Hi Marta, our optical link group needs small tethered underwater vehicles, each carrying a narrow-beam laser communication terminal in an open frame. We'd build two a year. They'll work in pools and freshwater lakes down to 100 m, fully sealed (IP68). The researchers keep moving gear around, so they must be able to change the layout with hand tools.

It has to fit our 900 x 750 x 550 mm transport case without the tether, and weigh no more than 60 kg so two people can lift it. It should hold its place in a current of 0.5 m/s from any side, and keep station in calm water for two hours on 14.8 V packs, which is what we can charge. The pilot wants to look 40 degrees up and down. The beam must stay on its partner while the vehicle pitches 10 degrees or its heading wanders 5 degrees, either way. The partner sends 450 nm and receives 515 nm, and may come as near as 20 m without blinding us. The laser must stay dark unless it's under water and someone at the surface has turned a key. You'll get our tether as it is: three 7 mm lines, without plugs on their dry ends. It may drag at 150 N against full thrust, and a dead vehicle gets hauled up by it at 490 N.

Our own instrument workshop will make it. That's one machinist, nobody who welds aluminium, and no money for moulds or dies. Please aim for 40,000 euros a vehicle, optics included. I'd rather spend that on the terminal than on the hull around it.

# The design

**Depth, current and tether set the loads**

1. **Pressure.** 100 m of water is about 1 MPa. Within the outer O-ring, 251 mm across, that is 1 × π/4 × 251² = 49 kN on each end plate.
2. **Current.** Side-on, the vehicle is about 0.79 × 0.50 m. With a drag coefficient of 1.2, the drag is ½ × 1000 × 0.5² × 1.2 × 0.395 = 59 N.

**Getting a long terminal into a 900 mm case**

3. **Two layers.** The terminal is 522 mm long and the pilot's housing 382 mm. In line they need 904 mm before any connector, so the terminal hangs under a deck and the other housings lie on top. A third tier of 88.9 mm tube would make the height 587 mm, so the two battery tubes lie beside the main one.
4. **Stability.** Floats and foam sit high, and the terminal and trim weights low. I estimate the centre of mass 17 mm under the centre of buoyancy: 50 × 9.81 × 0.017 × sin 1° = 0.15 N m a degree.
5. **Frame.** It is 25.4 mm slotted aluminium profile, 635 × 737 mm, with posts 406 mm high. Sixteen gussets and M5 slot nuts join it. A welded frame would need a welder and would fix every mounting point.

**Keeping a yielding hull away from the optics**

6. **Hull.** Stock PVC pipe, 280 mm outside and 229 mm bore, costs less than a heavy aluminium tube. The long-tube formula gives collapse at 2 × 3000/0.86 × (25.5/254.5)³ = 7 MPa. A 10 mm wall would give 0.5 MPa and fail. The thick wall also holds the M6 end threads.
7. **Ends.** The plates are 16 mm 6061, each with two face O-rings. The cast acrylic window is 25 mm thick over a 130 mm opening: 1.26 × 1 × (65/25)² = 8.5 MPa.
8. **Bench.** Carried at both ends, the optical bench would be strained by the hull: PVC shrinks 477 × 70e-6 × 15 = 0.5 mm when the water is 15 K colder. So the bench is a cantilever on the front plate, stiffened by two ribs. Its rear plug mates with a socket on rubber mounts, with 2.5 mm of end float.

**Holding the beam when nothing holds the pitch**

9. **Steering.** Controlling pitch by thrust would take more thrusters, and the main cap's fourteen ports are full. A two-axis mirror does it instead. Sending and receiving share it, which saves a second gimbal.
   - Pan of ±4° turns the beam 8° in air and 6° in water.
   - Tilt of ±12° gives asin(sin 24° × cos 45°/1.33) = 12.5° in water.
10. **Mirror drive.** Flexure pivots have no play or friction. Two coils of 0.7 N drive each axis.
    - Pan has 2 × 0.7 × 24 = 34 N mm at peak. The pivots take 4 × 0.16 = 0.6 N mm.
    - Tilt has 2 × 0.7 × 16 = 22 N mm. The pivots take 12 × 0.16 = 1.9 N mm.
    - Nearly all the rest is for acceleration. Rubber buffers stop each axis 1° past its range.
11. **Light.** A dichroic cube parts 515 from 450 nm, and two filters block our own green. A 60 dB attenuator, and 30 dB by which the partner turns its own laser down, give 90 dB of control. I estimate that a partner at 20 m needs 74 dB, so its laser must have a power setting like ours.
12. **Laser safety.** The surface key feeds a relay in the laser's supply. A second switch in series closes only under half a metre of water or more.

**Thrust from every side, without shaft seals**

13. **Layout.** Four level thrusters toed at 45° push ahead, sideways and in yaw, and two upright ones lift. A pair facing ahead would leave side currents unopposed.
14. **Force.** I estimate 45 N each at 14.8 V. The autopilot holds the total to 60 A. Electronics and terminal take about 4 A, so four thrusters get 14 A each: about 45 × (14/25)^⅔ = 31 N. Together they give 4 × 31 × cos 45° = 88 N against 59 N of drag. On the diagonal only two of them push, with at most 2 × 45 = 90 N against about 78 N on 0.52 m². Whichever level way the vehicle pushes, half of the working propellers run reversed and give somewhat less, so the diagonal margin is thin. Across the current, the tether's three lines, about 15 mm wide together, add ½ × 1000 × 0.5² × 1.2 × 0.015 = 2.25 N a metre.
15. **Torque and bearings.** Ideally, 45 N through the ring between the 40 mm hub and the 78 mm duct takes about 80 W. The motor gives 0.35 N m × 346 rad/s = 121 W without a reducer. It runs flooded on two plain bushes. At the rotor's shoulder, 45 N on 37 mm² is 1.2 MPa.
16. **Pilot camera.** The pilot's line of sight has to move up and down, so a micro servo tilts the camera ±45° behind the dome. Some 20 g at 25 mm takes 0.005 N m, and the servo gives 0.06 N m.

**Power, leads and the tether's pull**

17. **Batteries.** Two 18 Ah packs each have a tube and an 80 A fuse. They may average 36/2 = 18 A for two hours. I estimate 15 A for holding station.
18. **Heat.** The power switch and speed controllers sit on an aluminium plate, screwed to the wet rear flange.
19. **Cables.** Thruster cables leave through compression glands and run under the deck. Clips keep them out of the lift ducts.
20. **Tether.** A printed sleeve leads the lines over the port rail, and a rubber-lined clamp takes their pull before any connector does. A 150 N pull aft at the mouth bends the tube to 150 × 45/870 = 8 MPa.

**Making two a year**

- **Profile:** sawn square. The upper cross rails are drilled for the terminal's tab screws.
- **Sheet:** laser-cut decks, and 3 mm 5052 thruster brackets with one bend each.
- **Nozzles, motor bases, nose cones, propellers, float covers, tether sleeve and tray:** PA12 powder prints, which need no mould. A print can't centre a stator on its bushes, so a turned 316 tube does that.
- **Tubes:** sawn and faced. Their ends are bored true, since raw bores vary too much for seals and spigots.
- **Flanges, window and ring, mirror carrier, lens tube:** turned.
- **End plates, caps, bench, housing cradle and its clamps:** milled.
- **Bought:** motors, controllers, batteries, autopilot, dome, underwater fittings, pivots, coils, laser, cameras and photon counter.

**Assembly and service**

1. Build the frame member by member, with its slot nuts already in, then add the hull saddles.
2. Build the thrusters and screw them on, the four level ones on brackets and the two upright ones on the upper side rails.
3. Close the hull's rear end and fix it to the frame.
4. Align the bench on the front plate and slide it in from ahead until the plug mates.
5. Fit the decks, floats and cradle, then the battery tubes and the main tube.
6. Clamp the tether, fit the trim bar and tie the cables, then shift the bar until the vehicle floats level.

For service, the main clamp comes off alone and its tube slides forward off the tray, with every cable still in its gland. To charge a pack, pry off the rear flange and draw the pack out by its strap. The terminal comes out ahead with the front plate.

**Check against the brief**

- Case: met, at 792 × 671 × 498 mm against 900 × 750 × 550 mm, over brackets, tether sleeve and top clamp.
- Mass, 60 kg: estimated at 50 kg from displacement; to be weighed.
- 100 m and IP68: to be tested. Of the tubes, the main acrylic one has the least margin, with collapse at about 1.4 MPa by the long-tube formula.
- 0.5 m/s current: missed on the diagonal once the vehicle bears the drag of (90 − 78)/2.25 = 5 m of tether, and side-on from (88 − 59)/2.25 = 13 m, so it needs stronger thrusters and a higher current limit. Without tether, to be tested: 88 N against 59 N side-on, and at most 90 N against 78 N on the diagonal, where one of the two working propellers runs reversed.
- Two hours on 14.8 V: to be tested. It holds if the average stays under 18 A. My 15 A takes 30 of the 36 Ah, so packs faded below 83% must be replaced.
- Pilot's view: met upward, with 45° of tilt. Downward it stays open: the line of sight clears the terminal's front plate to atan(75/88) = 40.4°, with 0.9 mm to spare at 40° before tolerances, and the lower half of the picture then shows the vehicle. The plate's tab must be cut lower between its screws.
- Beam: met for range, 12.5° against 10° in pitch and 6° against 5° in heading. Tracking is to be tested.
- Wavelengths: met, sends 515 nm and receives 450 nm.
- Partner at 20 m: to be tested; the partner must turn its laser down by at least 14 dB. The buyer has yet to say whether it can; if not, our attenuator needs a further stage.
- Laser interlock: to be tested.
- Tether, 150 N and 490 N: to be tested, above all the bush's grip on the lines. The sleeve's stress at 490 N must be worked out first.
- Changes with hand tools: met for what is screwed to the frame.
- 40,000 euros: not costed. Stock pipe, sawn profile, prints and the shared mirror serve it.
- Own workshop: nothing made is welded or moulded. If it can't laser-cut or print powder, those pieces must be bought in.

**Trade-offs**

- Nothing drives the pitch. An upright tether pull of 12 × 0.15/0.287 = 6 N uses up the mirror's tilt, so the tether must lie slack while the beam is held. I have to ask the group whether it can ensure that; if not, pitch thrusters must be added, with further cable ports for them.
- Charging opens a seal each time, so each tube needs a vacuum test at its vent plug before diving.
- The trim is for fresh water.

design.py (build123d, millimetres) builds the pieces and their assembly, and ends with product, the parts list, where each made piece names the folder of its shop programs. Its other words: bodies: what moves as one, the first standing still; joins: how the copies of a body hold; joints: a tree, each at 0 in the pose drawn; flexible: thin and springy; cables: drawn only; order: each copy with the way it comes from, and how far; show: about six seconds of the product at work; yearly: how many are made in a year; spec: the ratings, loads, sizes and flows of such a product; drives: what moves each axis; tools: tool points with their payload; balances: it walks, flies, swims or balances. Part 1 of 5:

FILE: design.py
"""Tethered underwater vehicle that carries a narrow-beam laser communication terminal.

x points to port, y aft and z up; the origin lies under the front face of the front posts.
"""

import math

from build123d import *


# Frame of 1 inch slotted profile (10 series)
BAR = 25.4
SLOT_W, SLOT_LIP, SLOT_ROOM, SLOT_DEEP, SLOT_WEB, NUT_T = 6.5, 2.2, 14.2, 8.2, 1.6, 5
BAR_CORE, BAR_CORNER = 5.2, 1.5
NUT_BALL, NUT_BALL_X = 3, 5  # a sprung ball keeps each slot nut where it is put
FRAME_W, FRAME_L, POST_H = 25 * BAR, 29 * BAR, 16 * BAR
RAIL_TOP = 353
RAIL_X, INNER_X, MID_Y = (FRAME_W - BAR) / 2, FRAME_W / 2 - BAR, FRAME_L / 2
UPPER_Z, LOWER_Z = RAIL_TOP - BAR / 2, BAR / 2
SIDE_RAIL_L, CROSS_RAIL_L = FRAME_L - 4 * BAR, FRAME_W - 2 * BAR
LOWER_CROSS_Y = (MID_Y - 134, MID_Y + 134)
GUSSET_LEG, GUSSET_W, GUSSET_T, GUSSET_STRUT = 2 * BAR, BAR, 4.8, 3.2
GUSSET_HOLES, GUSSET_SLOT = (BAR / 2, 3 * BAR / 2), (57, 10.5)
CLEAR = {2: 2.4, 3: 3.4, 4: 4.5, 5: 5.5, 6: 6.6}  # clearance holes by thread
PITCH = {2: 0.4, 3: 0.5, 4: 0.7, 5: 0.8, 6: 1, 10: 1.5}
WEIGHT_Y, WEIGHT_SIZE, WEIGHT_SEAT = 612, (56, 36, 60), 33
TRIM_SCREW_X = (27, 80)
# Foam under the deck and a bar on the lower cross rails make it float level and give it its righting moment. The bar's screws stand
# outboard of the hull, open to a key: it slides across in its slot nuts, and moves fore and aft by its rows of holes
FOAM_X, FOAM_Y, FOAM_T, FOAM_NOTCH = (-154, 102), (174, 514), 40, (30, 100)
TRIM_BAR, TRIM_BAR_X, TRIM_STEP, TRIM_SHIFT = (60, 370, 12), -146, 20, 1
TRIM_BAR_HOLES = [(0, y - MID_Y + k * TRIM_STEP) for y in LOWER_CROSS_Y for k in range(-2, 3)]
REST_L, REST_W, REST_H, REST_EAR, REST_SCREW_X = 136, 20, 11, 5, 60  # the hull lies in two saddles, also while its front plate is off

# Terminal housing
AXIS_Z, TUBE_Y = 169, 143
TUBE_OD, TUBE_ID, TUBE_L = 280, 229, 477
TUBE_END = TUBE_Y + TUBE_L
UPPER_CROSS_Y = (TUBE_Y + BAR / 2, TUBE_END - BAR / 2)
DECK_T = 5
DECK_TOP = RAIL_TOP + DECK_T
PLATE_D, PLATE_T = 286, 16
TUBE_SEAT, SEAT_RELIEF = 231, 1  # the ends of every tube are bored true, so much deeper than their spigots
SEAT_LEAD = (0.8, 2)  # a cone that leads the O-rings in
SPIGOT_D, SPIGOT_BORE, SPIGOT_H = TUBE_SEAT - 0.4, 216, 8
TAB_W, TAB_H, TAB_NECK = 202, DECK_TOP - AXIS_Z, 30  # the tab meets the rim so many degrees above the axis
TAB_SCREWS = [(x, UPPER_Z - AXIS_Z) for x in (-70, 70)]
END_CIRCLE, END_SCREWS, END_THREAD = 268, 8, 14
END_SEALS, BIG_CORD, BIG_GROOVE = (236, 248), 3, (4, 2.4)  # bores of the two face rings, cord, groove
APERTURE, APERTURE_EDGE, WINDOW_D, WINDOW_PLAY = 130, 0.5, 160, 0.8
WINDOW_T, WINDOW_SEAT = 25, 16  # cast acrylic, annealed after polishing: 8.5 MPa at 100 m
WINDOW_SEAL = 141
RING_OD, RING_ID, RING_T, RING_CIRCLE, RING_SCREWS = 198, 144, 13, 180, 10
GASKET_W, GASKET_T, GASKET_SQUEEZED = 4, 2, 1.6
RING_RECESS = WINDOW_T - WINDOW_SEAT + GASKET_SQUEEZED
BLIND_M6 = 11.5  # depth of the blind threads in the end plates
PANEL_PORTS = {"link": (0, 90), "tether A": (21, 18), "tether B": (50, 18), "vent": (-24, 18)}  # seen from aft
# The blind-mate socket and its guide pins ride on two rubber mounts, and so follow the bench when the hull gives under pressure
MATE_Z, MATE_SCREW_X, MATE_TONGUE, GUIDE_X, GUIDE_D, GUIDE_L = -20, 32, (44, 10), 75, 6, 45
MATE_BODY, MATE_SHROUD, MATE_TAIL, MATE_POCKET = (50, 16), 7, 16, 9
MATE_FLOAT = 2.5  # end float: 100 m of depth and water 15 K colder than the shop take 1 of it
SOCKET_PLATE, SOCKET_PLAY, SHOCK_X = (166, 30, 6), 1, 54
GUIDE_HOLE, GUIDE_LEAD = GUIDE_D - 0.03, 6.5  # a press fit for the m6 pins; the cone that finds them while the bulkhead rides on the bore
COMPASS_Z, COMPASS_SIZE, COMPASS_SCREW = -80, (24, 24, 12), 17  # inside the back plate, far from feeds, motors and magnets
HULL_PROBE_Y, SPIGOT_PROBE_R = 600, 108.5  # a leak probe lies at the bottom of each end of the hull
PANEL_CLIP, PANEL_CLIP_RISE, RAIL_CLIP_X, RAIL_CLIP_RISE = (-76, 49), 35, 258, 70  # two clips keep the yellow lines from the rear duct

# Board standoff, from its data sheet
PILLAR_M = 3  # both threads, major diameter
PILLAR_PITCH = 0.5  # thread pitch
PILLAR_L = 10  # length of the hexagon, the height that it gives
PILLAR_STUD = 6  # stud length
PILLAR_AF = 5.5  # width across flats
PILLAR_DEPTH = 6  # female thread depth

# Tilt servo, from its data sheet
SERVO_CL = 22.8  # case length
SERVO_W = 12.2  # case width
SERVO_EARS = 32.3  # length over the ears
SERVO_ET = 2.5  # ear thickness
SERVO_HX = 27.8  # pitch of the ear holes along the case
SERVO_HY = 0  # pitch of the ear holes across the case; 0 if one hole an ear
SERVO_HOLE = 2  # ear hole
SERVO_UP = 6.8  # case top above the ears' underside
SERVO_DOWN = 15.9  # case bottom below the ears' underside
SERVO_AX = 6.1  # output's axis from the nearer end of the case
SERVO_BOSS = 11.6  # collar round the output, diameter
SERVO_BH = 4  # collar's height
SERVO_GEAR = 5.6  # second round cover beside the collar, diameter
SERVO_SPLINE = 4.8  # output spline's outer diameter
SERVO_TEETH = 21  # spline teeth
SERVO_SH = 3  # spline's height above the collar
SERVO_SCREW = 2  # horn screw's thread
SERVO_WIRE = 1.1  # width of one wire in the flat lead

# Cable clip, from its data sheet
CLIP_D = 6  # diameter of the cable or bundle that it holds
CLIP_W = 10  # width of the band
CLIP_T = 1.2  # thickness of the band
CLIP_BEND = 1  # inner radius of the upper leg's bend
CLIP_HOLE = 4.4  # screw hole
CLIP_HX = 11.0  # from the cable's axis to the screw
CLIP_END = 16.0  # from the cable's axis to the legs' end

# Line clip, from its data sheet
LINE_CLIP_D = 15  # diameter of the cable or bundle that it holds
LINE_CLIP_W = 12  # width of the band
LINE_CLIP_T = 1.4  # thickness of the band
LINE_CLIP_HOLE = 5.3  # screw hole
LINE_CLIP_HX = 15.5  # from the cable's axis to the screw
LINE_CLIP_END = 21.5  # from the cable's axis to the legs' end

# Rubber mount, from its data sheet
SHOCK_D = 15  # diameter
SHOCK_H = 15  # height over the plates, without the stud
SHOCK_THREAD = 4  # thread, major diameter
SHOCK_PLATE = 1.5  # thickness of the plates
SHOCK_STUD = 10  # stud below the lower plate
SHOCK_NUT = 4  # depth of the tapped hole in the upper plate
SHOCK_BUSH = 6.2  # diameter of the closed bush round that hole

# Small lug, from its data sheet
SMALL_HOLE = 4.3  # hole in the palm
SMALL_B = 8  # palm width
SMALL_T = 1.6  # palm thickness
SMALL_L = 18  # length overall
SMALL_TUBE = 4.2  # tube diameter
SMALL_INNER = 2.6  # tube bore
SMALL_BARREL = 7  # tube length for the crimp
SMALL_SLEEVE = (6, 5)  # insulating sleeve: diameter, and length beyond the tube

# Large lug, from its data sheet
LARGE_HOLE = 6.4  # hole in the palm
LARGE_B = 13  # palm width
LARGE_T = 2.5  # palm thickness
LARGE_L = 31  # length overall
LARGE_TUBE = 9.5  # tube diameter
LARGE_INNER = 7  # tube bore
LARGE_BARREL = 12  # tube length for the crimp
LARGE_SLEEVE = (11, 5)  # insulating sleeve: diameter, and length beyond the tube

# Optical bench; heights from its top. Only the front plate carries it, so the hull can't bend it
BEAM_H = 50
BENCH_Z = AXIS_Z - BEAM_H
BENCH_W, BENCH_T, BENCH_Y0, BENCH_Y1 = 182, 10, 152, 568
DOWEL_D, DOWEL_L = 3, 12  # two locate each mount: pressed into the bench, and a slip fit in the mount
DOWEL_TIGHT, DOWEL_FREE, DOWEL_DEEP = DOWEL_D - 0.03, DOWEL_D + 0.03, DOWEL_L / 2 + 1
FOOT_W, FOOT_T, FOOT_H = 136, 20, 27
FOOT_Y = TUBE_Y + SPIGOT_H + FOOT_T / 2
FOOT_SCREWS = [(x, -BEAM_H - BENCH_T - FOOT_H / 2) for x in (-52, 52)]
FOOT_TOP_X, FOOT_DOWEL_X = (-62, 0, 62), (-31, 31)
BENCH_RIB_X, BENCH_RIB_T, BENCH_RIB_L, BENCH_RIB_FULL, BENCH_RIB_TIP = (-42, 42), 8, 384, 130, 14  # as deep as the foot so far, then tapered
BENCH_RIB_Y = FOOT_Y + FOOT_T / 2
RIB_SCREWS, RIB_END_SCREW, RIB_THREADS = range(14, BENCH_RIB_L, 90), 19, (8.5, 11)  # along the rib; under its top; depths of those threads
SUNK_M4, PROBE_WAY, PROBE_WAY_AT = (8, 4.5), 6, (8, 436)  # a counterbore; the hole for the front probe's lead
PIPE_X, PIPE_D, PIPE_L, PIPE_Y, PIPE_GROOVE = 18, 6, 350, 360, 6.2
BULKHEAD_D, BULKHEAD_T, BULKHEAD_SCREW_X, LEAD_IN = 217, 10, 76, 1  # it stays clear of the pipe's raw bore, 223.4 at its smallest
BULKHEAD_WINDOWS = [(x, 45, 70) for x in (-45, 45)] + [(0, -86, 30)]  # x, z, diameter
# It sends 515 nm and receives 450 nm, and its partner the other way round. The first cube is a dichroic one, and two filters of OD 6 behind it
# stop the green: the window's echo of 2 mW leaves under 1 fW. The second cube gives a tenth of the blue to the tracking camera.
# A liquid-crystal attenuator (60 dB) and the lasers' power setting (30 dB) hold the counter near 10 pW: a partner at 20 m asks for 74 dB.
# The field stop is the 0.2 core of the counter's fibre, in the lens's focus: 2.7 mrad, which lets in 0.7 pW of an indoor pool's light.
STEER_Y, LINE_X = 225, 66  # the beam turns to port here, and runs aft at this x
SPLITTER_Y = (302, 394)  # the lens between them has its focus on the tracking camera and on the fibre
SPLITTER_W, SPLITTER_TOP, SPLITTER_BORE, SPLITTER_SCREW, SPLITTER_DOWEL = 44, 20, 16, 14, 15
PORT_D, PORT_DEEP, C_MOUNT, C_PITCH = 25.1, 5, 25.4, 0.794  # C-mount: 1 inch, 32 threads an inch
CUBE, CUBE_POCKET, CUBE_SEAT, CUBE_RELIEF = 20, 29, (20.1, 4), (5, 9.7)  # the square seat clocks the cube; diameter and place of its corner reliefs
TRAP_D, TRAP_L = 28, 12
ATTENUATOR, COUPLER_L, LIGHT_SEAL = (34, 16), 39, (3, 2)  # the foam seal ahead of the lens tube: free and squeezed
CELL_D, FILTER_T, LENS_T, IRIS_T, BLOCKER_T, LENS_TUBE_OD = 20, 5, 7, 1, 3, 30
CELL_DEEP = FILTER_T + LENS_T + IRIS_T + BLOCKER_T + 0.3
LENS_TUBE_L = SPLITTER_Y[1] - SPLITTER_Y[0] - SPLITTER_W - ATTENUATOR[1] - LIGHT_SEAL[1]
LENS_SPIGOT = (PORT_D - 0.1, PORT_DEEP - 0.5)  # bonded into the second housing, against its shoulder
CAP_D, CAP_T, CAP_PLUG = 34, 2, 4
FOLD_W, FOLD_MIRROR, FOLD_SEAT, FOLD_PLATES = 44, (38, 6), 2, ((-6, 0), (-17, -8))  # the tip-tilt mount, with its front and back plate
PEDESTAL_W, PEDESTAL_Z, FOLD_FENCE, FOLD_SCREW, FOLD_DOWEL = 34, (-19, -6), 2.5, 6.5, 13
CAMERA_SIDE, CAMERA_L, FINDER_AT, FINDER_SCREW = 29, 30, (32, 183), 8
PMT_AT, PMT_SIDE, PMT_L, PMT_SCREW, PMT_PORT = (-28, 405), 26, 50, 17, (9, 12)  # it stands alone on its cold block, fed by the fibre
COOLER = (25, 25, 4)
COLD_BLOCK = (30, 44, BEAM_H - PMT_SIDE / 2 - COOLER[2])
LASER_AT, LASER_SIZE, LASER_SCREW = (-66, 375), (40, 60, 25), 36
IMU_AT, IMU_SIZE, IMU_SCREW = (-10, 340), (24, 24, 12), 17
BOARD_T = 1.6
MOTHER_Y, MOTHER_SIZE, STANDOFF_H = 507, (140, 110), PILLAR_L
MOTHER_HOLES = [(x, y) for x in (-65, 65) for y in (-50, 50)]
FPGA_X, FPGA_SIZE, FPGA_ROWS, PAD = 27, (42, 32, 11), 25.4, (20, 20, 2.5)
MOTHER_PLUGS = {"coils": (-50, -47), "sensors": (-32, -47), "laser": (-14, -47), "inertial": (2, -47), "finder": (15, -47), "tracker": (25, -47),
                "detector": (38, -47), "pulses": (38, -36), "cooler": (52, -47), "power": (-15, 47), "vehicle": (3, 47), "data": (42, 47),
                "attenuator": (24, -36), "front probe": (62, -36), "rear probe": (56, 47)}
FPGA_SOCKET = (14, 3, 2)  # two of them, at the module's front edge, take the cameras' data leads
PLUG_H = {"NV": 14.1, "VH": 11.1, "XH": 7, "PH": 6, "ZH": 4.5}  # heights of the JST headers, by series
# Plugs whose pins differ, and that lie within reach of each other's leads, differ in series or pin count; those not named are PH
PLUG_SERIES = {"power": "VH", "battery": "NV", "terminal": "VH", "coils": "XH", "cooler": "XH", "logic": "XH", "leak": "ZH"}
BRIDGE_L, BRIDGE_W, BRIDGE_LEG, BRIDGE_T = 176, 24, 14, 6
BRIDGE_GAP = STANDOFF_H + BOARD_T + FPGA_SIZE[2] + 0.8 * PAD[2]  # the pads are squeezed by a fifth
BRIDGE_SCREW_X = (BRIDGE_L - BRIDGE_LEG) / 2

# Steering mirror; z is the mirror's normal, y is up, and the pivots cross at the origin
STEER_RANGE = {"pan": 4, "tilt": 12}  # no thruster holds the pitch, so the mirror takes it: 12 degrees of beam in the water, up and down
STEER_FACE, STEER_GAP, STOP_AFTER, BUFFER = 5, 2, 1, (6, 14)  # rubber buffers stop each axis a degree past its range
MIRROR_D, MIRROR_T, MIRROR_SEAT = 45, 5, 1
CARRIER_D, CARRIER_BACK = 54, -5
GIMBAL_D, GIMBAL_FLOOR, GIMBAL_BACK, GIMBAL_WAIST = 74, -21, -25, (64, -5)
STEER_W, STEER_TOP, STEER_FLOOR, STEER_BACK = 92, 47, -40, -44
STEER_SCREWS, STEER_DOWELS = [(-22, -15), (22, -15)], [(-36, -30), (36, -30)]
PIVOT_D, PIVOT_L, PIVOT_SEAT = 5, 10, 5.03  # the pivots are bonded in
TILT_ARM, PAN_ARM, MAGNET, MAGNET_SEAT = 16, 24, (10, 13), 2
COIL_OD, COIL_ID, COIL_H, COIL_FORCE, TILT_COIL_Y, GIMBAL_WAY, FRAME_WAY = 26, 18, 9, 0.7, 15.6, 9, 18  # the two magnets of an axis point opposite ways
COUNTER, COUNTER_ARM, COUNTER_SCREW_X, COUNTER_THREAD = (25, 8, 30), 32, (-8, 8), 6.5  # two of brass balance the gimbal about the pan axis
TILT_STOP, PAN_STOP = (17, 15), (18, 20)
TILT_SENSOR, PAN_SENSOR, SENSOR, TARGET = (-18, 11), (19, -18), (8, 8, 6), (10, 0.3)  # each reads its gap to a white disc, off the axis

# Thruster; z points to the nose and x to the foot
THRUSTER_Z, TOE = 232, 45
DUCT_R, DUCT_WAIST, DUCT_BORE, DUCT_FRONT, DUCT_BACK = 50, 47.5, 39, 27, -17.5
FOOT_X, FOOT_PITCH, INSERT = 52, 19, (4, 6)
FOOT_LOBE, FOOT_RECESS, SCREW_FLAT, TAIL_BOSS, TAIL_RIB = 10, (11, 1), (9, 0.8), 8, 1.2  # recess and flat: width, depth
FOOT_HOLES = [(a * FOOT_PITCH / 2, b * FOOT_PITCH / 2) for a in (-1, 1) for b in (-1, 1)]
HUB_R, HUB_WALL, NOSE_TIP, TAIL_TIP, TAIL_FRONT = 20, 3, 73, -40, -2.5
BASE_BACK, BASE_FRONT, BASE_WEB, BEARING_END = 21, 35, (27, 30), 8
ARM_END, ARM_PAD_W, ARM_PAD_Z, ARM_SCREW_Z, ARM_SEAT = 44.5, 8, (15.5, 25.5), 21, 47.3
SHAFT_D, BUSH_OD, BUSH_FLANGE, BUSH_L = 4, 5.5, (9.5, 0.75), 4
STATOR_ID, STATOR_OD, STATOR_Z, LEAD_R = 10, 26, (10, 20), 11.5
BEARING_OD, BEARING_SHOULDER = STATOR_ID - 0.04, 12
ROTOR_OD, ROTOR_Z, ROTOR_SCREW_R = 34, (1.5, 6.5, 20.3), 9
PROP_R, PROP_PITCH, PROP_BACK, BLADE_Z = 38, 80, -1, 8
BLADE = [(15, 20, 2.6), (23, 22, 2.2), (31, 24, 1.7), (39, 25, 1.3)]  # radius, chord, thickness
NOSE_SCREW_R, NOSE_SEAT, NOSE_SHOULDER, NOSE_WALL, CABLE_D = 15, 41, 46, 2.5, 6.3
NOSE_POCKET, NOSE_LIP = 6.2, 50  # each screw's pocket opens outward from this height, where its wall is still 1.6 thick
CABLE_Z = BASE_FRONT + CABLE_D / 2  # the nose cone holds the cable's jacket on the base's rim
NOSE_VENT, BASE_VENT, VENT_STEP = (1.8, 4.5), (3.5, 9), 15  # width and length of the slots that flush the motor; degrees between them
COLLAR_D, COLLAR_T, END_PLAY = 11, 6, 0.1
COLLAR_Z = BASE_FRONT + BUSH_FLANGE[1] + END_PLAY + 0.8
MOUNT_H, MOUNT_T, MOUNT_X, MOUNT_SCREWS = 136, 6, (-20, 16), [(4, -60), (4, 60)]
BRACKET_T, BRACKET_R, BRACKET_WING, BRACKET_REACH, BRACKET_SCREW_Y, CLINCH_HOLE = 3, 3, 44, 24, 45, 6.4
FRONT_LEG, REAR_LEG = 22, 47
LIFT_X, LIFT_Z = INNER_X - MOUNT_T - FOOT_X, UPPER_Z - MOUNT_SCREWS[0][0]  # the two lift thrusters, between the floats
LEAD_WAY, CORE_D, LEAD_BOSS = 7, 2, (6.6, 24)  # the stator's cable is threaded straight through the base, and its bare cores then bend

# Decks and floats
DECK_SPLIT, DECK_WELL_R, DECK_GAP = 172, 53, 64
DECK_PLAY = 1  # the centre deck stays so far from each end plate's tab, and can't hold a plate off its seals
SIDE_DECK_SCREWS = [(RAIL_X, MID_Y - 100), (RAIL_X, MID_Y + 100)] + [(180, y) for y in UPPER_CROSS_Y]
CENTRE_DECK_SCREWS = [(x, y) for x in (-150, 150) for y in UPPER_CROSS_Y]
CABLE_WINDOW, WINDOW_CORNER, LINER_T, LINER_LEG = (0, 569, 110, 38), 10, 1.5, 4
DECK_WINDOWS = [(x, y, 110, 140) for x in (-72, 72) for y in (260, 470)] + [CABLE_WINDOW]
CLIP_SCREW_X, CLIP_Y = 163, (MID_Y - 70, MID_Y + 70)  # clips keep the front thrusters' cables out of the lift ducts
CLIP_SCREWS = [(s * CLIP_SCREW_X, y) for s in (-1, 1) for y in CLIP_Y]
TIE_AT = (INNER_X - 2.5, 446)
FLOAT_W, FLOAT_Y, FLOAT_H, FLOAT_WALL, FLOAT_SCOOP = 102, (38, 215), 80, 2, 55
FLOAT_LEAN, FLOAT_FALL, FLOAT_CORNER, FLOAT_EDGE = (7, 15), 3.5, 24, 16  # top set in at side and end; its slope in degrees
FLOAT_NOSE, FLOAT_BLEND = 18, 6  # blends at the inner end and round the scoop
FLOAT_VENT, FLOAT_VENT_Y, FLOAT_FLOOD = 4, 66, 10  # the covers flood through a notch at the foot and a vent in the crown
FLOAT_POSTS, FLOAT_POST_D = (95, 165), 10
# The cores and the trim foam are rigid closed-cell PVC of 130 kg/m3, which bears twice the pressure at 100 m
CORE_STEPS = [(45.5, 205, 30), (43, 199, 52), (37, 189, 62)]  # half width, end and top of each step

# Top housings: 4 inch and 3 inch acrylic tube
HOUSING_Y, HOUSING_L = 228, 305
MAIN_Z, SIDE_X, SIDE_Z = 433, 124, 415
MAIN = {"od": 114.3, "id": 101.6, "seat": 102.6, "bore": 83, "circle": 107.5, "face": 92, "radial": 98}  # face, radial: bores of the O-rings
SIDE = {"od": 88.9, "id": 76.2, "seat": 77.2, "bore": 60, "circle": 82, "face": 67, "radial": 73}
LIP, FLANGE_SPIGOT, FLANGE_PLAY, FLANGE_GROOVES = 9, 20, 0.2, (-6, -13)
CORD, GROOVE = 2.5, (3.3, 1.85)  # a squeeze of a quarter; its grip and the vacuum inside keep the flanges in
END_CAP_T, CAP_SCREWS, CAP_THREAD, CAP_RECESS = 8, 6, 7, (70, 1)
PRY_SLOT, PRY_RUN, PRY_ANGLES = (6, 1.5), 6, (30, 150, 270)  # width and height of the slots in each lip that take a plastic wedge
DOME_R, DOME_WALL, DOME_FLANGE, DOME_RING_T = 47, 4, (101, 4), 8
DOME_Y = HOUSING_Y - LIP - DOME_FLANGE[1]
PORT_THREAD, PORT_SHANK = 10, 15  # the caps are tapped M10 x 1.5 for penetrators, far enough apart for a 16 mm socket
PORT_RING, PORT_SQUARE, SIDE_SQUARE = 36, 10.5, 12
PORT_NAMES = ("tether", "link", "rear port", "port lift", "front port", "front starboard", "starboard lift", "rear starboard", "stop", "depth")
MAIN_PORTS = {name: (-PORT_RING * math.sin(math.radians(18 + 36 * k)), PORT_RING * math.cos(math.radians(18 + 36 * k)))
              for k, name in enumerate(PORT_NAMES)}
MAIN_PORTS |= {f"{side} {pole}": (x * PORT_SQUARE, z * PORT_SQUARE) for side, x in (("port", -1), ("starboard", 1))
               for pole, z in (("plus", 1), ("minus", -1))}
SIDE_PORTS = [(x * SIDE_SQUARE, z * SIDE_SQUARE) for x in (-1, 1) for z in (-1, 1)]
# A pack comes out aft to be charged: the rear flange is pried off, its plug follows on a service loop, and a strap draws spacer and pack
BATTERY, SPACER_OD, SPACER_WALL = (74.2, 146), 73, 3.5  # 2 1/2 inch pipe
FOAM_PAD, FOAM_RING = (1.2, 15, 20), (4, 3)  # thickness, width and length; thickness, free and squeezed
STRAP_W, STRAP_T, STRAP_TAIL, STRAP_NOTCH, STRAP_TURN = 20, 0.4, 140, (22, 1), 60  # its ends stand out of the tube
BATTERY_Y = HOUSING_Y + FLANGE_SPIGOT + FOAM_RING[1]
SPACER_L = HOUSING_L - 2 * FLANGE_SPIGOT - FOAM_RING[1] - BATTERY[1]  # it keeps the battery forward, and houses its leads and plug
XT90, XT90_Y, LOOP_R, LOOP_BEND = (10, 42, 21), 484, 24, 25  # a mated pair, which hangs in its leads, and their loop
CRADLE_L, CRADLE_T, CRADLE_SPLIT, CLAMP_GAP, CLAMP_BAND, CLAMP_EAR, CLAMP_SEAT = 366, 40, 66, 1, 6, 14, 12
TUBE_WRAP = (2, 1.7)  # a rubber strip round each tube shares out the clamp's grip: thickness, free and squeezed
SADDLES = [(x, z - DECK_TOP, size["od"] / 2 + TUBE_WRAP[1]) for x, z, size in ((0, MAIN_Z, MAIN), (-SIDE_X, SIDE_Z, SIDE), (SIDE_X, SIDE_Z, SIDE))]
# Each tube has a clamp of its own. The main one lies over the others' inner ears and comes off alone, and its tube then slides forward
# off the tray, with every cable left in its gland
EAR_SCREW_X, OUTER_SCREW_X, MAIN_EAR_X, INNER_EAR_X, INNER_SEAT, CLAMP_BORE = 68, 176.5, 75, 59.5, 8.5, 9.5
MAIN_SPLIT = CRADLE_SPLIT + CLAMP_EAR + CLAMP_GAP
CRADLE_SCREW_X, CRADLE_ROWS = (-70, 70), (-12, 12)
CRADLE_SCREWS = [(x, MID_Y + y) for x in CRADLE_SCREW_X for y in CRADLE_ROWS]

# Electronics tray, from the centre of the dome
TRAY_Y = (36, HOUSING_Y + HOUSING_L - FLANGE_SPIGOT - DOME_Y)
TRAY_RING, SHELF_W, SHELF_Z, BOSS_H = 4, 94, (10, 13), 5
SINK_Y, SINK_Z = 174, (5, SHELF_Z[0])  # the heat plate carries the tray, and leads the power parts' heat to the wet rear flange
SINK_EAR, SINK_NOTCH = ((42, SHELF_W / 2 + 1.5), 8, -12), (17, 14)  # x, length and foot of each ear; half width and length of the cable way
SINK_SCREWS = [(s * 45.5, z) for s in (-1, 1) for z in (1, -8)]
SHELF_SCREWS = [(s * 42, y) for s in (-1, 1) for y in (182, 280)]
COMPUTER_Y, COMPUTER_SIZE, COMPUTER_HOLES = 84, (56, 85), [(x, y) for x in (-24.5, 24.5) for y in (-39, 19)]
JACK_X, JACK_Z, JACK, USB_Z, USB = 18, 7.6, (11.7, 8.2, 12), (5.3, 13.1), (12, 4.5, 9)  # RJ45 and USB-A: width, height, depth of the tongue
JACK_BODY, USB_BODY = 10, (16, 7.5, 18)
PILOT_Y, PILOT_SIZE = 256, (50, 81, 16)
MODEM_Y, MODEM_SIZE, MODEM_HOLES, MODEM_JACK_X = 192, (64, 43), [(x, y) for x in (-28.5, 28.5) for y in (-18, 18)], -12
SUPPLY_Y, SUPPLY_SIZE, SUPPLY_HOLES = 71, (72, 56), [(x, y) for x in (-32, 32) for y in (-24, 24)]
SUPPLY_PLUGS = {"battery": (-16, 22), "terminal": (16, 22), "logic": (-15, -22), "servo": (0, -22), "leak": (15, -22)}
BUS = {"minus": (108, 16), "plus": (148, BOSS_H)}  # y, and height of the bosses: the minus wires pass under the plus bar
BUS_SIZE, BUS_SCREW_X, LUG_X = (86, 12, 6), 38.5, (-30, -21, -12, 12, 21, 30)
BARRIER_Y, BARRIER_T, RIB_Z = 128, 2, -10  # a wall stands between the poles
FUSE, FUSE_X, FUSE_TOP = (10, 8, 20), 38, -3  # it stands on the wall's plus side
FUSE_Y = BARRIER_Y + (BARRIER_T + FUSE[1]) / 2
ESC_MID, ESC_PITCH, ESC_Y, ESC_SIZE, ESC_SLOT = 24.5, 9.5, 198, (7, 32, 17), (7.2, 2)
ESC_X = [s * (ESC_MID + k * ESC_PITCH) for s in (1, -1) for k in (-1, 0, 1)]
ESC_FOOT = SINK_Z[0] + ESC_SLOT[1]
YOKE_L, YOKE_W, YOKE_T, YOKE_SCREW, YOKE_ROOM = 39, 10, 4, 16.3, 26.4
YOKE_PAD, YOKE_PAD_SQUEEZED = (26, YOKE_W, 2), 1.6  # with the legs seated, the pad presses each controller with 60 N
YOKE_LEG = ESC_SIZE[2] - ESC_SLOT[1] + YOKE_PAD_SQUEEZED
YOKE_SCREWS = [(s * ESC_MID + k * YOKE_SCREW, ESC_Y) for s in (-1, 1) for k in (-1, 1)]
MOTOR_PLUG, MOTOR_PLUGS = (8, 24, 14), ((14, 282, -34), (27, 274, -21), (36, 244, -3))
SENSE_Y, SENSE_SIZE = 230, (20, 28, 17)
SWITCH_Y, SWITCH_SIZE, SWITCH_SCREW_X = 267, (40, 30, 27), 24.5
TRAY_WAYS, WAY_X, WAY_W = ((60, 24), (166, 14)), 40, 7  # y and length of the slots for leads through the shelf
PROBE, PROBE_Z, CAP_PROBE_Z = (12, 6, 3), -46, -26
SERVO_X, SERVO_ARM_T = 3, 6
SERVO_HOLES = [SERVO_CL / 2 - SERVO_AX + s * SERVO_HX / 2 for s in (-1, 1)]
HORN_L, HORN_W, HORN_T, HORN_TOP, HORN_SCREWS = 16, 7, 2.5, 15.8, [(0, -5.5), (0, 5.5)]
CAMERA_TILT, CAMERA_Y, CAMERA_BOARD, CAMERA_LEAD, CAMERA_HOLES = 45, -19, 32, (-9, 8), [(x, z) for x in (-14, 14) for z in (-14, 14)]

# Tether
TETHER_D, SLEEVE_OD, SLEEVE_ID = 7, 23, 16.6  # the lines are threaded through from their dry ends
SLEEVE_Y, SLEEVE_RISE, SLEEVE_RUN, SLEEVE_BEND, SLEEVE_ANGLE, SLEEVE_DROP = 655, 37, (-75, -22), 45, 50, 42
SLEEVE_SCREW_Y, SLEEVE_FOOT, STAY_SCREW_X = 17, 8, 15  # one foot stands on the side rail and one behind the cross rail
GRIP_L, GRIP_W, GRIP_H, GRIP_GAP, GRIP_PITCH, GRIP_INSERT = 50, 40, 14, 1, (30, 30), (5, 8)
GRIP_X, GRIP_BUSH, GRIP_BORE, GRIP_ROOM = SLEEVE_RUN[0] - GRIP_L / 2, (21, 40), 20.4, 44  # the bush is squeezed by 8% of its section
TETHER_CIRCLE = 9.2  # of the three lines, in bush and sleeve

UP, DOWN, AFT, AHEAD, PORT, STARBOARD = (Vector(v) for v in ((0, 0, 1), (0, 0, -1), (0, 1, 0), (0, -1, 0), (1, 0, 0), (-1, 0, 0)))
ON, UNDER = (Align.CENTER, Align.CENTER, Align.MIN), (Align.CENTER, Align.CENTER, Align.MAX)


def spot(at, z=UP, x=None):
    """A place whose z points the given way."""
    return Location(Plane(origin=at, x_dir=x, z_dir=z))


def circle_of(diameter, count, start=0):
    return [(diameter / 2 * math.cos(a), diameter / 2 * math.sin(a)) for a in (math.radians(start + 360 * k / count) for k in range(count))]


def facing(points, z, way=UP):
    """Places at height z over the points."""
    return [spot((x, y, z), way, PORT) for x, y in points]


def holes(places, d, depth):
    """Holes that go in against each place's z."""
    with Locations(*places):
        Cylinder(d / 2, depth, align=UNDER, mode=Mode.SUBTRACT)


def core_depth(d, depth):
    return depth + 2 * PITCH[d]


def tapped(places, d, depth):
    """Blind threads, with the core hole two pitches deeper."""
    holes(places, d, depth)
    holes(places, d - PITCH[d], core_depth(d, depth))


def post(d, z0, z1, mode=Mode.ADD):
    """A cylinder along z."""
    with Locations((0, 0, z0)):
        Cylinder(d / 2, z1 - z0, align=ON, mode=mode)


def brick(x, y, z, mode=Mode.ADD):
    """A box between the given limits."""
    with Locations((sum(x) / 2, sum(y) / 2, sum(z) / 2)):
        Box(abs(x[1] - x[0]), abs(y[1] - y[0]), abs(z[1] - z[0]), mode=mode)


def half_section(points):
    """The (radius, z) outline of a turned piece."""
    with BuildSketch(Plane.XZ) as section:
        with BuildLine():
            Polyline(*points, close=True)
        make_face()
    return section.sketch


def groove_edges(bore, cord, width):
    """Inner and outer radius of a face groove round an O-ring."""
    middle = (bore + cord) / 2
    return middle - width / 2, middle + width / 2


def face_groove(bore, cord, groove, z0):
    inner, outer = groove_edges(bore, cord, groove[0])
    revolve(half_section([(inner, z0), (outer, z0), (outer, z0 + groove[1]), (inner, z0 + groove[1])]), Axis.Z, mode=Mode.SUBTRACT)


# ---- Frame

def bar_section(cells):
    """Slotted profile of one or two cells, which lie along y."""
    face, room, lip = BAR / 2, SLOT_ROOM / 2, BAR / 2 - SLOT_LIP
    floor = face - SLOT_DEEP
    half = [(face + 1, SLOT_W / 2), (lip, SLOT_W / 2), (lip, room), (room + SLOT_WEB, room), (floor, floor - SLOT_WEB)]
    slot = half + [(n, -t) for n, t in reversed(half)]
    with BuildSketch() as section:
        RectangleRounded(BAR, cells * BAR, BAR_CORNER)
        for y, ways in [(0, (0, 90, 180, 270))] if cells == 1 else [(face, (0, 90, 180)), (-face, (0, 180, 270))]:
            with Locations((0, y)):
                Circle(BAR_CORE / 2, mode=Mode.SUBTRACT)
            with Locations(*[Location((0, y), way) for way in ways]):
                Polygon(*slot, align=None, mode=Mode.SUBTRACT)
        if cells == 2:
            waist = face - room - SLOT_LIP
            quarter = [(lip, waist), (face - waist - SLOT_WEB, waist), (floor - SLOT_WEB, SLOT_DEEP)]
            upper = quarter + [(-x, y) for x, y in reversed(quarter)]
            Polygon(*upper, *[(-x, -y) for x, y in upper], align=None, mode=Mode.SUBTRACT)
    return section.sketch


def make_post():
    with BuildPart() as part:
        extrude(bar_section(2), POST_H)
    return part.part


def make_side_rail():
    with BuildPart() as part:
        extrude(bar_section(1), SIDE_RAIL_L / 2, both=True)
    return part.part


def make_lower_cross_rail():
    with BuildPart() as part:
        extrude(bar_section(1), CROSS_RAIL_L / 2, both=True)
    return part.part


def make_upper_cross_rail():
    with BuildPart() as part:
        extrude(bar_section(1), CROSS_RAIL_L / 2, both=True)
        holes([spot((BAR / 2, 0, z), PORT) for z, _ in TAB_SCREWS], CLEAR[6], BAR)  # for the terminal's tab screws
    return part.part


def gusset_section():
    tip = GUSSET_LEG - GUSSET_STRUT * math.sqrt(2)
    with BuildSketch() as section:
        Polygon((0, 0), (GUSSET_LEG, 0), (GUSSET_LEG, GUSSET_T), (GUSSET_T, GUSSET_LEG), (0, GUSSET_LEG), align=None)
        with BuildSketch(mode=Mode.SUBTRACT) as room:
            Polygon((GUSSET_T, GUSSET_T), (tip, GUSSET_T), (GUSSET_T, tip), align=None)
            fillet(room.vertices(), 0.6)
    return section.sketch


def make_gusset():
    middle = (GUSSET_LEG + GUSSET_T) / 2
    with BuildPart() as part:
        extrude(gusset_section(), GUSSET_W / 2, both=True)
        with BuildSketch(Plane((middle, middle, 0), x_dir=(1, -1, 0), z_dir=(1, 1, 0))):
            SlotOverall(*GUSSET_SLOT)  # the screws and their key pass the strut here
        extrude(amount=-GUSSET_STRUT - 0.5, mode=Mode.SUBTRACT)
        holes([spot((s, 0, 0), AHEAD) for s in GUSSET_HOLES] + [spot((0, s, 0), STARBOARD) for s in GUSSET_HOLES], CLEAR[5], GUSSET_T)
    return part.part


WING = Vector(-math.cos(math.radians(TOE)), 0, math.sin(math.radians(TOE)))  # along a bracket's bent wing
WING_FACE = Vector(WING.Z, 0, -WING.X)  # from the wing toward the thruster
WING_NUT = BRACKET_REACH - MOUNT_SCREWS[0][0]


def bracket(leg):
    """The leg lies on the post along +x from the outer corner of the bend."""
    inner = Vector(BRACKET_T * math.tan(math.radians(TOE / 2)), 0, BRACKET_T)
    tip = WING * BRACKET_WING
    corners = [Vector(0, 0, 0), Vector(leg, 0, 0), Vector(leg, 0, BRACKET_T), inner, tip + WING_FACE * BRACKET_T, tip]
    with BuildPart() as part:
        with BuildSketch(Plane.XZ) as section:
            with BuildLine():
                Polyline(*[(p.X, p.Z) for p in corners], close=True)
            make_face()
            fillet(section.vertices().sort_by_distance((inner.X, inner.Z))[0], BRACKET_R)
            fillet(section.vertices().sort_by_distance((0, 0))[0], BRACKET_R + BRACKET_T)
        extrude(amount=MOUNT_H / 2, both=True)
        holes(facing([(leg - BAR / 2, s * BRACKET_SCREW_Y) for s in (-1, 1)], BRACKET_T), CLEAR[5], BRACKET_T)
        holes([spot(WING * WING_NUT + AFT * y, -WING_FACE) for _, y in MOUNT_SCREWS], CLINCH_HOLE, BRACKET_T)
    return part.part


def make_front_bracket():
    return bracket(FRONT_LEG)


def make_rear_bracket():
    return bracket(REAR_LEG)


def make_thruster_plate():
    with BuildPart() as part:
        with BuildSketch():
            with Locations((sum(MOUNT_X) / 2, 0)):
                RectangleRounded(MOUNT_X[1] - MOUNT_X[0], MOUNT_H, 2)
            with Locations(*MOUNT_SCREWS):
                Circle(CLEAR[5] / 2, mode=Mode.SUBTRACT)
        extrude(amount=MOUNT_T)
        with Locations(*facing(FOOT_HOLES, 0, DOWN)):
            CounterSinkHole(CLEAR[3] / 2, 2.24 * 3 / 2, MOUNT_T, 90)
    return part.part


def make_side_deck():
    with BuildPart() as part:
        with BuildSketch():
            with Locations(((DECK_SPLIT + FRAME_W / 2) / 2, TUBE_Y + TUBE_L / 2)):
                RectangleRounded(FRAME_W / 2 - DECK_SPLIT, TUBE_L, 3)
            with Locations((LIFT_X, MID_Y)):
                Circle(DECK_WELL_R, mode=Mode.SUBTRACT)
                Rectangle(2 * DECK_WELL_R, DECK_GAP, align=(Align.MIN, Align.CENTER), mode=Mode.SUBTRACT)
            with Locations(*SIDE_DECK_SCREWS, TIE_AT):
                Circle(CLEAR[5] / 2, mode=Mode.SUBTRACT)
            with Locations(*[(LIFT_X, MID_Y + s * y) for s in (-1, 1) for y in FLOAT_POSTS]):
                Circle(2.5, mode=Mode.SUBTRACT)
        extrude(amount=DECK_T)
    return part.part


def make_centre_deck():
    with BuildPart() as part:
        with BuildSketch():
            with Locations((0, TUBE_Y + TUBE_L / 2)):
                RectangleRounded(2 * DECK_SPLIT - 1, TUBE_L - 2 * DECK_PLAY, 3)
            for x, y, width, length in DECK_WINDOWS:
                with Locations((x, y)):
                    RectangleRounded(width, length, WINDOW_CORNER, mode=Mode.SUBTRACT)
            with Locations(*CENTRE_DECK_SCREWS, *CRADLE_SCREWS):
                Circle(CLEAR[5] / 2, mode=Mode.SUBTRACT)
        extrude(amount=DECK_T)
        holes(facing(CLIP_SCREWS, DECK_T), 4, DECK_T)
    return part.part


def foam_outline():
    with BuildSketch() as outline:
        with Locations((FOAM_X[0], FOAM_Y[0])):
            Rectangle(FOAM_X[1] - FOAM_X[0], FOAM_Y[1] - FOAM_Y[0], align=Align.MIN)
        with Locations(*[(x, FOAM_Y[0]) for x, _ in TAB_SCREWS]):  # room for a key on the terminal's front tab screws
            SlotOverall(2 * FOAM_NOTCH[1], FOAM_NOTCH[0], rotation=90, mode=Mode.SUBTRACT)
    return outline.sketch


def make_trim_foam():
    with BuildPart() as part:
        extrude(foam_outline(), FOAM_T)
        holes(facing(CRADLE_SCREWS, FOAM_T), 13, FOAM_T)  # for the cradle's screws and their key
    return part.part


def make_trim_bar():
    with BuildPart() as part:
        Box(*TRIM_BAR)
        holes(facing(TRIM_BAR_HOLES, TRIM_BAR[2] / 2), CLEAR[5], TRIM_BAR[2])
    return part.part


def rest_outline():
    with BuildSketch() as outline:
        Rectangle(REST_L, REST_EAR, align=(Align.CENTER, Align.MIN))
        Rectangle(2 * REST_SCREW_X - 24, REST_H, align=(Align.CENTER, Align.MIN))
        fillet([v for v in outline.vertices() if v.Y == REST_EAR and abs(v.X) < REST_SCREW_X], 4.5)
        with Locations((0, AXIS_Z - BAR)):
            Circle(TUBE_OD / 2, mode=Mode.SUBTRACT)
    return outline.sketch


def make_hull_saddle():
    with BuildPart() as part:
        extrude(rest_outline(), REST_W / 2, both=True)
        holes([spot((s * REST_SCREW_X, 0, 0), AHEAD) for s in (-1, 1)], CLEAR[5], REST_EAR)
    return part.part


def crown_at(y):
    return FLOAT_H - y * math.tan(math.radians(FLOAT_FALL))


def float_body(inset):
    """A float's outside, or the room in it; the lift thruster stands at the origin."""
    crown = Plane.XY.offset(FLOAT_H - inset).rotated((-FLOAT_FALL, 0, 0))
    with BuildPart() as body:
        for plane, side, end in ((Plane.XY, 0, 0), (crown, *FLOAT_LEAN)):
            with BuildSketch(plane):
                RectangleRounded(FLOAT_W - 2 * (side + inset), FLOAT_Y[1] - end - inset, FLOAT_CORNER - inset, align=(Align.CENTER, Align.MIN))
        loft()
        fillet(body.faces().sort_by(Axis.Z)[-1].edges(), FLOAT_EDGE - inset)
        with BuildSketch(Plane.YZ) as side_view:
            Polygon((FLOAT_Y[0] + inset, -1), (FLOAT_Y[1] + 1, -1), *[(y, crown_at(y) + 0.1 - inset) for y in (FLOAT_Y[1] + 1, FLOAT_Y[0] + inset)],
                    align=None)
            fillet(side_view.vertices().sort_by(Axis.Y)[-1], FLOAT_NOSE - inset)
        extrude(amount=FLOAT_W, both=True, mode=Mode.INTERSECT)
        post(2 * (FLOAT_SCOOP + inset), -1, FLOAT_H + 1, Mode.SUBTRACT)
        with BuildSketch(Plane(crown.origin, PORT, -crown.y_dir)):
            Rectangle(FLOAT_SCOOP + FLOAT_BLEND + 0.3, 2 * (FLOAT_BLEND - inset), align=(Align.MIN, Align.CENTER))
            with Locations((FLOAT_SCOOP + FLOAT_BLEND + 0.3, inset - FLOAT_BLEND)):
                Circle(FLOAT_BLEND - inset + 0.1, mode=Mode.SUBTRACT)
        revolve(axis=Axis(crown.origin, crown.z_dir), mode=Mode.SUBTRACT)
    return body.part


def make_float_cover():
    posts = [(0, y) for y in FLOAT_POSTS]
    with BuildPart() as room:
        add(float_body(FLOAT_WALL))
        holes(facing(posts, FLOAT_H), FLOAT_POST_D, FLOAT_H)
        holes(facing(posts, FLOAT_H), FLOAT_POST_D + 4, FLOAT_H - CORE_STEPS[-1][2])  # shoulders keep the core down
    with BuildPart() as part:
        add(float_body(0))
        add(room.part, mode=Mode.SUBTRACT)
        holes(facing(posts, 0, DOWN), 3.3, 17)
        holes(facing([(0, FLOAT_VENT_Y)], FLOAT_H), FLOAT_VENT, 10)
        holes([spot((0, FLOAT_SCOOP - 2, 0), AHEAD)], FLOAT_FLOOD, FLOAT_WALL + 3)
    return part.part


def core_outline(half, end):
    with BuildSketch() as outline:
        RectangleRounded(2 * half, end, FLOAT_CORNER - FLOAT_WALL, align=(Align.CENTER, Align.MIN))
        Rectangle(FLOAT_W, 2 * (FLOAT_Y[0] + FLOAT_WALL + 0.5), mode=Mode.SUBTRACT)
        Circle(FLOAT_SCOOP + FLOAT_WALL + 0.5, mode=Mode.SUBTRACT)
    return outline.sketch


def make_float_core():
    with BuildPart() as part:
        for half, end, top in CORE_STEPS:
            extrude(core_outline(half, end), top)
        holes(facing([(0, y) for y in FLOAT_POSTS], FLOAT_H), FLOAT_POST_D + 0.5, FLOAT_H)
    return part.part


def sleeve_path():
    """The tether's way over the port rail, from the middle of the rail's top."""
    with BuildLine(Plane.XZ) as path:
        Line((SLEEVE_RUN[0], SLEEVE_RISE), (SLEEVE_RUN[1], SLEEVE_RISE))
        CenterArc((SLEEVE_RUN[1], SLEEVE_RISE - SLEEVE_BEND), SLEEVE_BEND, 90, -SLEEVE_ANGLE)
        a = math.radians(SLEEVE_ANGLE)
        PolarLine((SLEEVE_RUN[1] + SLEEVE_BEND * math.sin(a), SLEEVE_RISE - SLEEVE_BEND * (1 - math.cos(a))), SLEEVE_DROP, -SLEEVE_ANGLE)
    return path.wire()


def make_tether_sleeve():
    mouth = Plane.YZ.offset(SLEEVE_RUN[0]).shift_origin((SLEEVE_RUN[0], 0, SLEEVE_RISE))
    with BuildPart() as part:
        with BuildSketch():
            RectangleRounded(BAR - 1, 2 * SLEEVE_SCREW_Y + 14, 4)
        extrude(amount=SLEEVE_FOOT)
        brick((-12, 10), (-9, 9), (0, SLEEVE_RISE - 10))
        brick((GRIP_X, 0), (-10, 10), (0, 10))  # a beam, a leg and a collar brace the clamp
        brick((GRIP_X - 15, SLEEVE_RUN[0] + 10), (-12, 12), (0, SLEEVE_RISE - GRIP_BORE / 2 - 1))
        with BuildSketch(mouth):
            Circle(GRIP_H + 1)
        extrude(amount=8)
        brick((GRIP_X - STAY_SCREW_X - 8, GRIP_X + STAY_SCREW_X + 8), (STAY_Y, STAY_Y + SLEEVE_FOOT), (1 - BAR, 0))
        with BuildSketch(Plane.YZ.offset(GRIP_X)):  # the stay to the cross rail
            Polygon((STAY_Y + 1, 1 - BAR), (STAY_Y + SLEEVE_FOOT, 1 - BAR), (12, 0), (0, 22), (-12, 22), (STAY_Y + 1, 0), align=None)
        extrude(amount=7, both=True)
        for d, mode in ((SLEEVE_OD, Mode.ADD), (SLEEVE_ID, Mode.SUBTRACT)):
            with BuildSketch(mouth):
                Circle(d / 2)
            sweep(path=sleeve_path(), mode=mode)
        holes([seat * Pos(0, 0, SLEEVE_FOOT) for seat in SLEEVE_SEATS + STAY_SEATS], CLEAR[5], SLEEVE_FOOT)
        with Locations(GRIP * Rot(180, 0, 0)):
            add(grip_half(GRIP_L, 0, GRIP_INSERT[0], GRIP_INSERT[1] + 1.5))
    return part.part


GRIP = Pos(GRIP_X, 0, SLEEVE_RISE)
GRIP_SCREWS = [(a * GRIP_PITCH[0] / 2, b * GRIP_PITCH[1] / 2) for a in (-1, 1) for b in (-1, 1)]
STAY_Y = TUBE_END - SLEEVE_Y  # the rear cross rail's aft face
SLEEVE_SEATS = facing([(0, s * SLEEVE_SCREW_Y) for s in (-1, 1)], 0)
STAY_SEATS = [spot((GRIP_X + s * STAY_SCREW_X, STAY_Y, -BAR / 2), AFT) for s in (-1, 1)]

def grip_half(length, gap, hole, depth):
    """Half of the clamp that takes the tether's pull; z = 0 is the middle of the bore."""
    with BuildPart() as part:
        with BuildSketch(Plane.XY.offset(gap)):
            RectangleRounded(length, GRIP_W, 2)
        extrude(amount=GRIP_H - gap)
        for d, span in ((SLEEVE_ID, length), (GRIP_BORE, GRIP_ROOM)):
            Cylinder(d / 2, span, rotation=(0, 90, 0), mode=Mode.SUBTRACT)
        holes(facing(GRIP_SCREWS, 0, DOWN), hole, depth)
    return part.part


def make_tether_clamp():
    return grip_half(GRIP_L - 0.8, GRIP_GAP, CLEAR[4], GRIP_H)



def ogive(radius, z0, shoulder, tip):
    """Half section of a cone that is straight from z0 to the shoulder."""
    with BuildSketch(Plane.XZ) as section:
        with BuildLine():
            Polyline((0, tip), (0, z0), (radius, z0), (radius, shoulder))
            TangentArc((radius, shoulder), (0, tip), tangent=(0, tip - z0))
        make_face()
    return section.sketch


def flushing_slots(size, angles):
    """Round-ended slots through the hub's wall, on both sides of the seam between base and nose cone."""
    for angle in angles:
        with BuildSketch(Plane.YZ.rotated((0, 0, angle)).offset(HUB_R + 1)) as slot:
            with Locations((0, BASE_FRONT)):
                SlotOverall(2 * size[1], size[0], rotation=90)
        extrude(slot.sketch, -HUB_WALL - 1.5, mode=Mode.SUBTRACT)


def make_nozzle():
    with BuildPart() as room:  # in the tail cone, between a boss and its ribs
        revolve(ogive(HUB_R - 2.5, TAIL_FRONT, -9, TAIL_TIP + 3.5), Axis.Z)
        post(TAIL_BOSS, TAIL_TIP, TAIL_FRONT - 4, Mode.SUBTRACT)
        with PolarLocations(0, 4, 45):
            brick((0, HUB_R), (-TAIL_RIB / 2, TAIL_RIB / 2), (TAIL_TIP, TAIL_FRONT - 4), Mode.SUBTRACT)
    with BuildPart() as part:
        with BuildSketch(Plane.XZ):
            with BuildLine():
                lip = ThreePointArc((DUCT_R, DUCT_FRONT - 2.5), (DUCT_R - 1.6, DUCT_FRONT - 0.2), (DUCT_R - 4, DUCT_FRONT - 0.6))
                TangentArc((DUCT_BORE, 13), lip @ 1, tangent=(0, 1))
                Line((DUCT_BORE, 13), (DUCT_BORE, -4))
                TangentArc((DUCT_BORE, -4), (DUCT_WAIST - 3, DUCT_BACK + 0.5), tangent=(0, -1))
                ThreePointArc((DUCT_WAIST - 3, DUCT_BACK + 0.5), (DUCT_WAIST - 1.2, DUCT_BACK + 0.1), (DUCT_WAIST, DUCT_BACK + 2))
                Polyline((DUCT_WAIST, DUCT_BACK + 2), (DUCT_WAIST, 7), (DUCT_R, 14), lip @ 0)
            make_face()
        revolve(axis=Axis.Z)
        with BuildSketch(Plane.YZ.offset(FOOT_X)):
            RectangleRounded(FOOT_PITCH + 9, FOOT_PITCH + 9, 4.5)
        extrude(amount=-8)
        with PolarLocations(0, 4):  # a flat round each arm's screw
            brick((DUCT_R - SCREW_FLAT[1], DUCT_R + 0.1), (-SCREW_FLAT[0] / 2, SCREW_FLAT[0] / 2), (ARM_PAD_Z[0], DUCT_FRONT), Mode.SUBTRACT)
        with BuildSketch(Plane.YZ.offset(FOOT_X)):  # the foot runs on round the screw beside it
            SlotCenterPoint((0, ARM_SCREW_Z / 2), (0, ARM_SCREW_Z), FOOT_LOBE)
        extrude(amount=-4)
        brick((FOOT_X - FOOT_RECESS[1], FOOT_X), *[(-FOOT_RECESS[0] / 2, FOOT_RECESS[0] / 2)] * 2, Mode.SUBTRACT)
        revolve(ogive(HUB_R, TAIL_FRONT, -9, TAIL_TIP), Axis.Z)
        for angle in range(45, 360, 90):  # tail vanes
            with BuildSketch(Plane.YZ.rotated((0, 0, angle)).offset(HUB_R - 2)):
                with Locations((0, -8.5)):
                    SlotOverall(10, 2.8, rotation=90)
            extrude(amount=DUCT_BORE + 5 - HUB_R + 2)
        add(room.part, mode=Mode.SUBTRACT)
        with PolarLocations(0, 4):
            brick((DUCT_BORE - 2, ARM_END + 0.2), (-ARM_PAD_W / 2 - 0.2, ARM_PAD_W / 2 + 0.2), (ARM_PAD_Z[0], DUCT_FRONT + 1), Mode.SUBTRACT)
        seats = [Rot(0, 0, a) * spot((DUCT_R + 3, 0, ARM_SCREW_Z), PORT) for a in range(0, 360, 90)]
        holes(seats, 6, DUCT_R + 3 - ARM_SEAT)
        holes(seats, 3.2, 10)
        holes([spot((FOOT_X, y, z), PORT) for y, z in FOOT_HOLES], INSERT[0], INSERT[1] + 1.5)
    return part.part


def make_motor_base():
    with BuildPart() as part:
        post(2 * HUB_R, BASE_BACK, BASE_FRONT)
        with BuildPart(mode=Mode.PRIVATE) as arm:
            for r, back, front, thick in ((HUB_R - 2, BASE_BACK + 0.2, BASE_FRONT - 0.2, 4.6),
                                          (DUCT_BORE + 1, ARM_PAD_Z[0] + 1.2, ARM_PAD_Z[1] - 0.5, 4.2)):
                with BuildSketch(Plane.YZ.offset(r)):
                    with Locations((0, (back + front) / 2)):
                        SlotOverall(front - back, thick, rotation=90)
            loft()
            brick((DUCT_BORE, ARM_END), (-ARM_PAD_W / 2, ARM_PAD_W / 2), ARM_PAD_Z)
            holes([spot((ARM_END, 0, ARM_SCREW_Z), PORT)], 2.3, 7.5)
        with PolarLocations(0, 4):
            add(arm.part)
        post(2 * (HUB_R - HUB_WALL), BASE_BACK, BASE_WEB[0], Mode.SUBTRACT)
        post(2 * (HUB_R - HUB_WALL), BASE_WEB[1], BASE_FRONT, Mode.SUBTRACT)
        post(STATOR_ID + 4.6, BASE_BACK, BASE_FRONT)
        with Locations(*circle_of(2 * NOSE_SCREW_R, 2)):
            post(7, BASE_BACK + 3, BASE_FRONT)
            post(2.3, BASE_BACK + 3, BASE_FRONT, Mode.SUBTRACT)
        post(STATOR_ID, BASE_BACK, BASE_FRONT, Mode.SUBTRACT)
        holes(facing(circle_of(2 * LEAD_R, 2, 90), BASE_FRONT), LEAD_WAY, BASE_FRONT - BASE_BACK)  # the stator's lead takes either
        flushing_slots(BASE_VENT, (VENT_STEP - 90, VENT_STEP + 90))
    return part.part


def make_bearing_tube():  # turned, since a print can't centre the stator on the bushes
    with BuildPart() as part:
        post(BEARING_OD, BEARING_END, BASE_FRONT)
        chamfer(part.edges().filter_by(GeomType.CIRCLE), 0.3)
        post(BEARING_SHOULDER, STATOR_Z[1], BASE_BACK)
        post(BUSH_OD, BEARING_END, BASE_FRONT, Mode.SUBTRACT)
    return part.part


def make_nose_cone():
    screws = circle_of(2 * NOSE_SCREW_R, 2)
    with BuildPart() as room:
        revolve(ogive(HUB_R - NOSE_WALL, BASE_FRONT, NOSE_SHOULDER, NOSE_TIP - 3), Axis.Z)
        holes(facing(screws, NOSE_TIP), 9, NOSE_TIP - BASE_FRONT)
    with BuildPart() as part:
        revolve(ogive(HUB_R, BASE_FRONT, NOSE_SHOULDER, NOSE_TIP), Axis.Z)
        add(room.part, mode=Mode.SUBTRACT)
        holes(facing(screws, NOSE_TIP), NOSE_POCKET, NOSE_TIP - NOSE_SEAT)
        with PolarLocations(0, 2):
            brick((NOSE_SCREW_R, HUB_R), (-NOSE_POCKET / 2, NOSE_POCKET / 2), (NOSE_LIP, NOSE_TIP), Mode.SUBTRACT)
        holes(facing(screws, NOSE_TIP), CLEAR[3], NOSE_TIP - BASE_FRONT)
        with BuildSketch(Plane.XZ.offset(-HUB_R - 1)):
            with Locations((0, BASE_FRONT)):
                SlotCenterToCenter(2 * (CABLE_Z - BASE_FRONT), CABLE_D, rotation=90)
        extrude(amount=7, mode=Mode.SUBTRACT)
        flushing_slots(NOSE_VENT, (-90 - VENT_STEP, -90, VENT_STEP - 90))
    return part.part


def propeller(hand):
    with BuildPart() as blade:
        for r, chord, thick in BLADE:
            with BuildSketch(Plane.YZ.offset(r)):
                with Locations((0, BLADE_Z)):
                    SlotOverall(chord, thick, rotation=hand * math.degrees(math.atan(PROP_PITCH / (2 * math.pi * max(r, HUB_R)))))
        loft()
        post(2 * PROP_R, PROP_BACK, ROTOR_Z[2], Mode.INTERSECT)
    with BuildPart() as part:
        post(2 * HUB_R, PROP_BACK, ROTOR_Z[2])
        with PolarLocations(0, 3):
            add(blade.part)
        post(ROTOR_OD + 0.5, ROTOR_Z[0], ROTOR_Z[2], Mode.SUBTRACT)
        holes(facing(circle_of(2 * ROTOR_SCREW_R, 2), PROP_BACK, DOWN), CLEAR[3], ROTOR_Z[0] - PROP_BACK)
    return part.part


def make_right_propeller():
    return propeller(1)


def make_left_propeller():
    return propeller(-1)


COLLAR_OUTLINE = [(SHAFT_D / 2 + 0.01, 0), (COLLAR_D / 2, 0), (COLLAR_D / 2, COLLAR_T - 0.3), (COLLAR_D / 2 - 0.3, COLLAR_T),
                  (SHAFT_D / 2 + 0.01, COLLAR_T)]


def make_shaft_collar():
    with BuildPart() as part:
        revolve(half_section(COLLAR_OUTLINE), Axis.Z)
        holes([spot((COLLAR_D / 2, 0, COLLAR_T / 2), PORT)], 3, COLLAR_D / 2)
    return part.part


# ---- Top housings. A flange has its zero at the tube's end, and z pointing out

def tube(od, bore, length):
    with BuildPart() as part:
        with BuildSketch():
            Circle(od / 2)
            Circle(bore / 2, mode=Mode.SUBTRACT)
        extrude(amount=length)
    return part.part


def seated_tube(od, bore, length, seat, spigot):
    ends = [spot((0, 0, length)), spot((0, 0, 0), DOWN)]
    with BuildPart() as part:
        add(tube(od, bore, length))
        holes(ends, seat, spigot + SEAT_RELIEF)
        with Locations(*ends):
            Cone(seat / 2, seat / 2 + SEAT_LEAD[0], SEAT_LEAD[1], align=UNDER, mode=Mode.SUBTRACT)
    return part.part


def make_main_tube():
    return seated_tube(MAIN["od"], MAIN["id"], HOUSING_L, MAIN["seat"], FLANGE_SPIGOT)


def make_side_tube():
    return seated_tube(SIDE["od"], SIDE["id"], HOUSING_L, SIDE["seat"], FLANGE_SPIGOT)


def make_battery_spacer():
    with BuildPart() as part:
        add(tube(SPACER_OD, SPACER_OD - 2 * SPACER_WALL, SPACER_L))
        with Locations((0, 0, SPACER_L)):  # the strap passes under it here
            Box(SPACER_OD + 2, *STRAP_NOTCH, align=UNDER, mode=Mode.SUBTRACT)
    return part.part
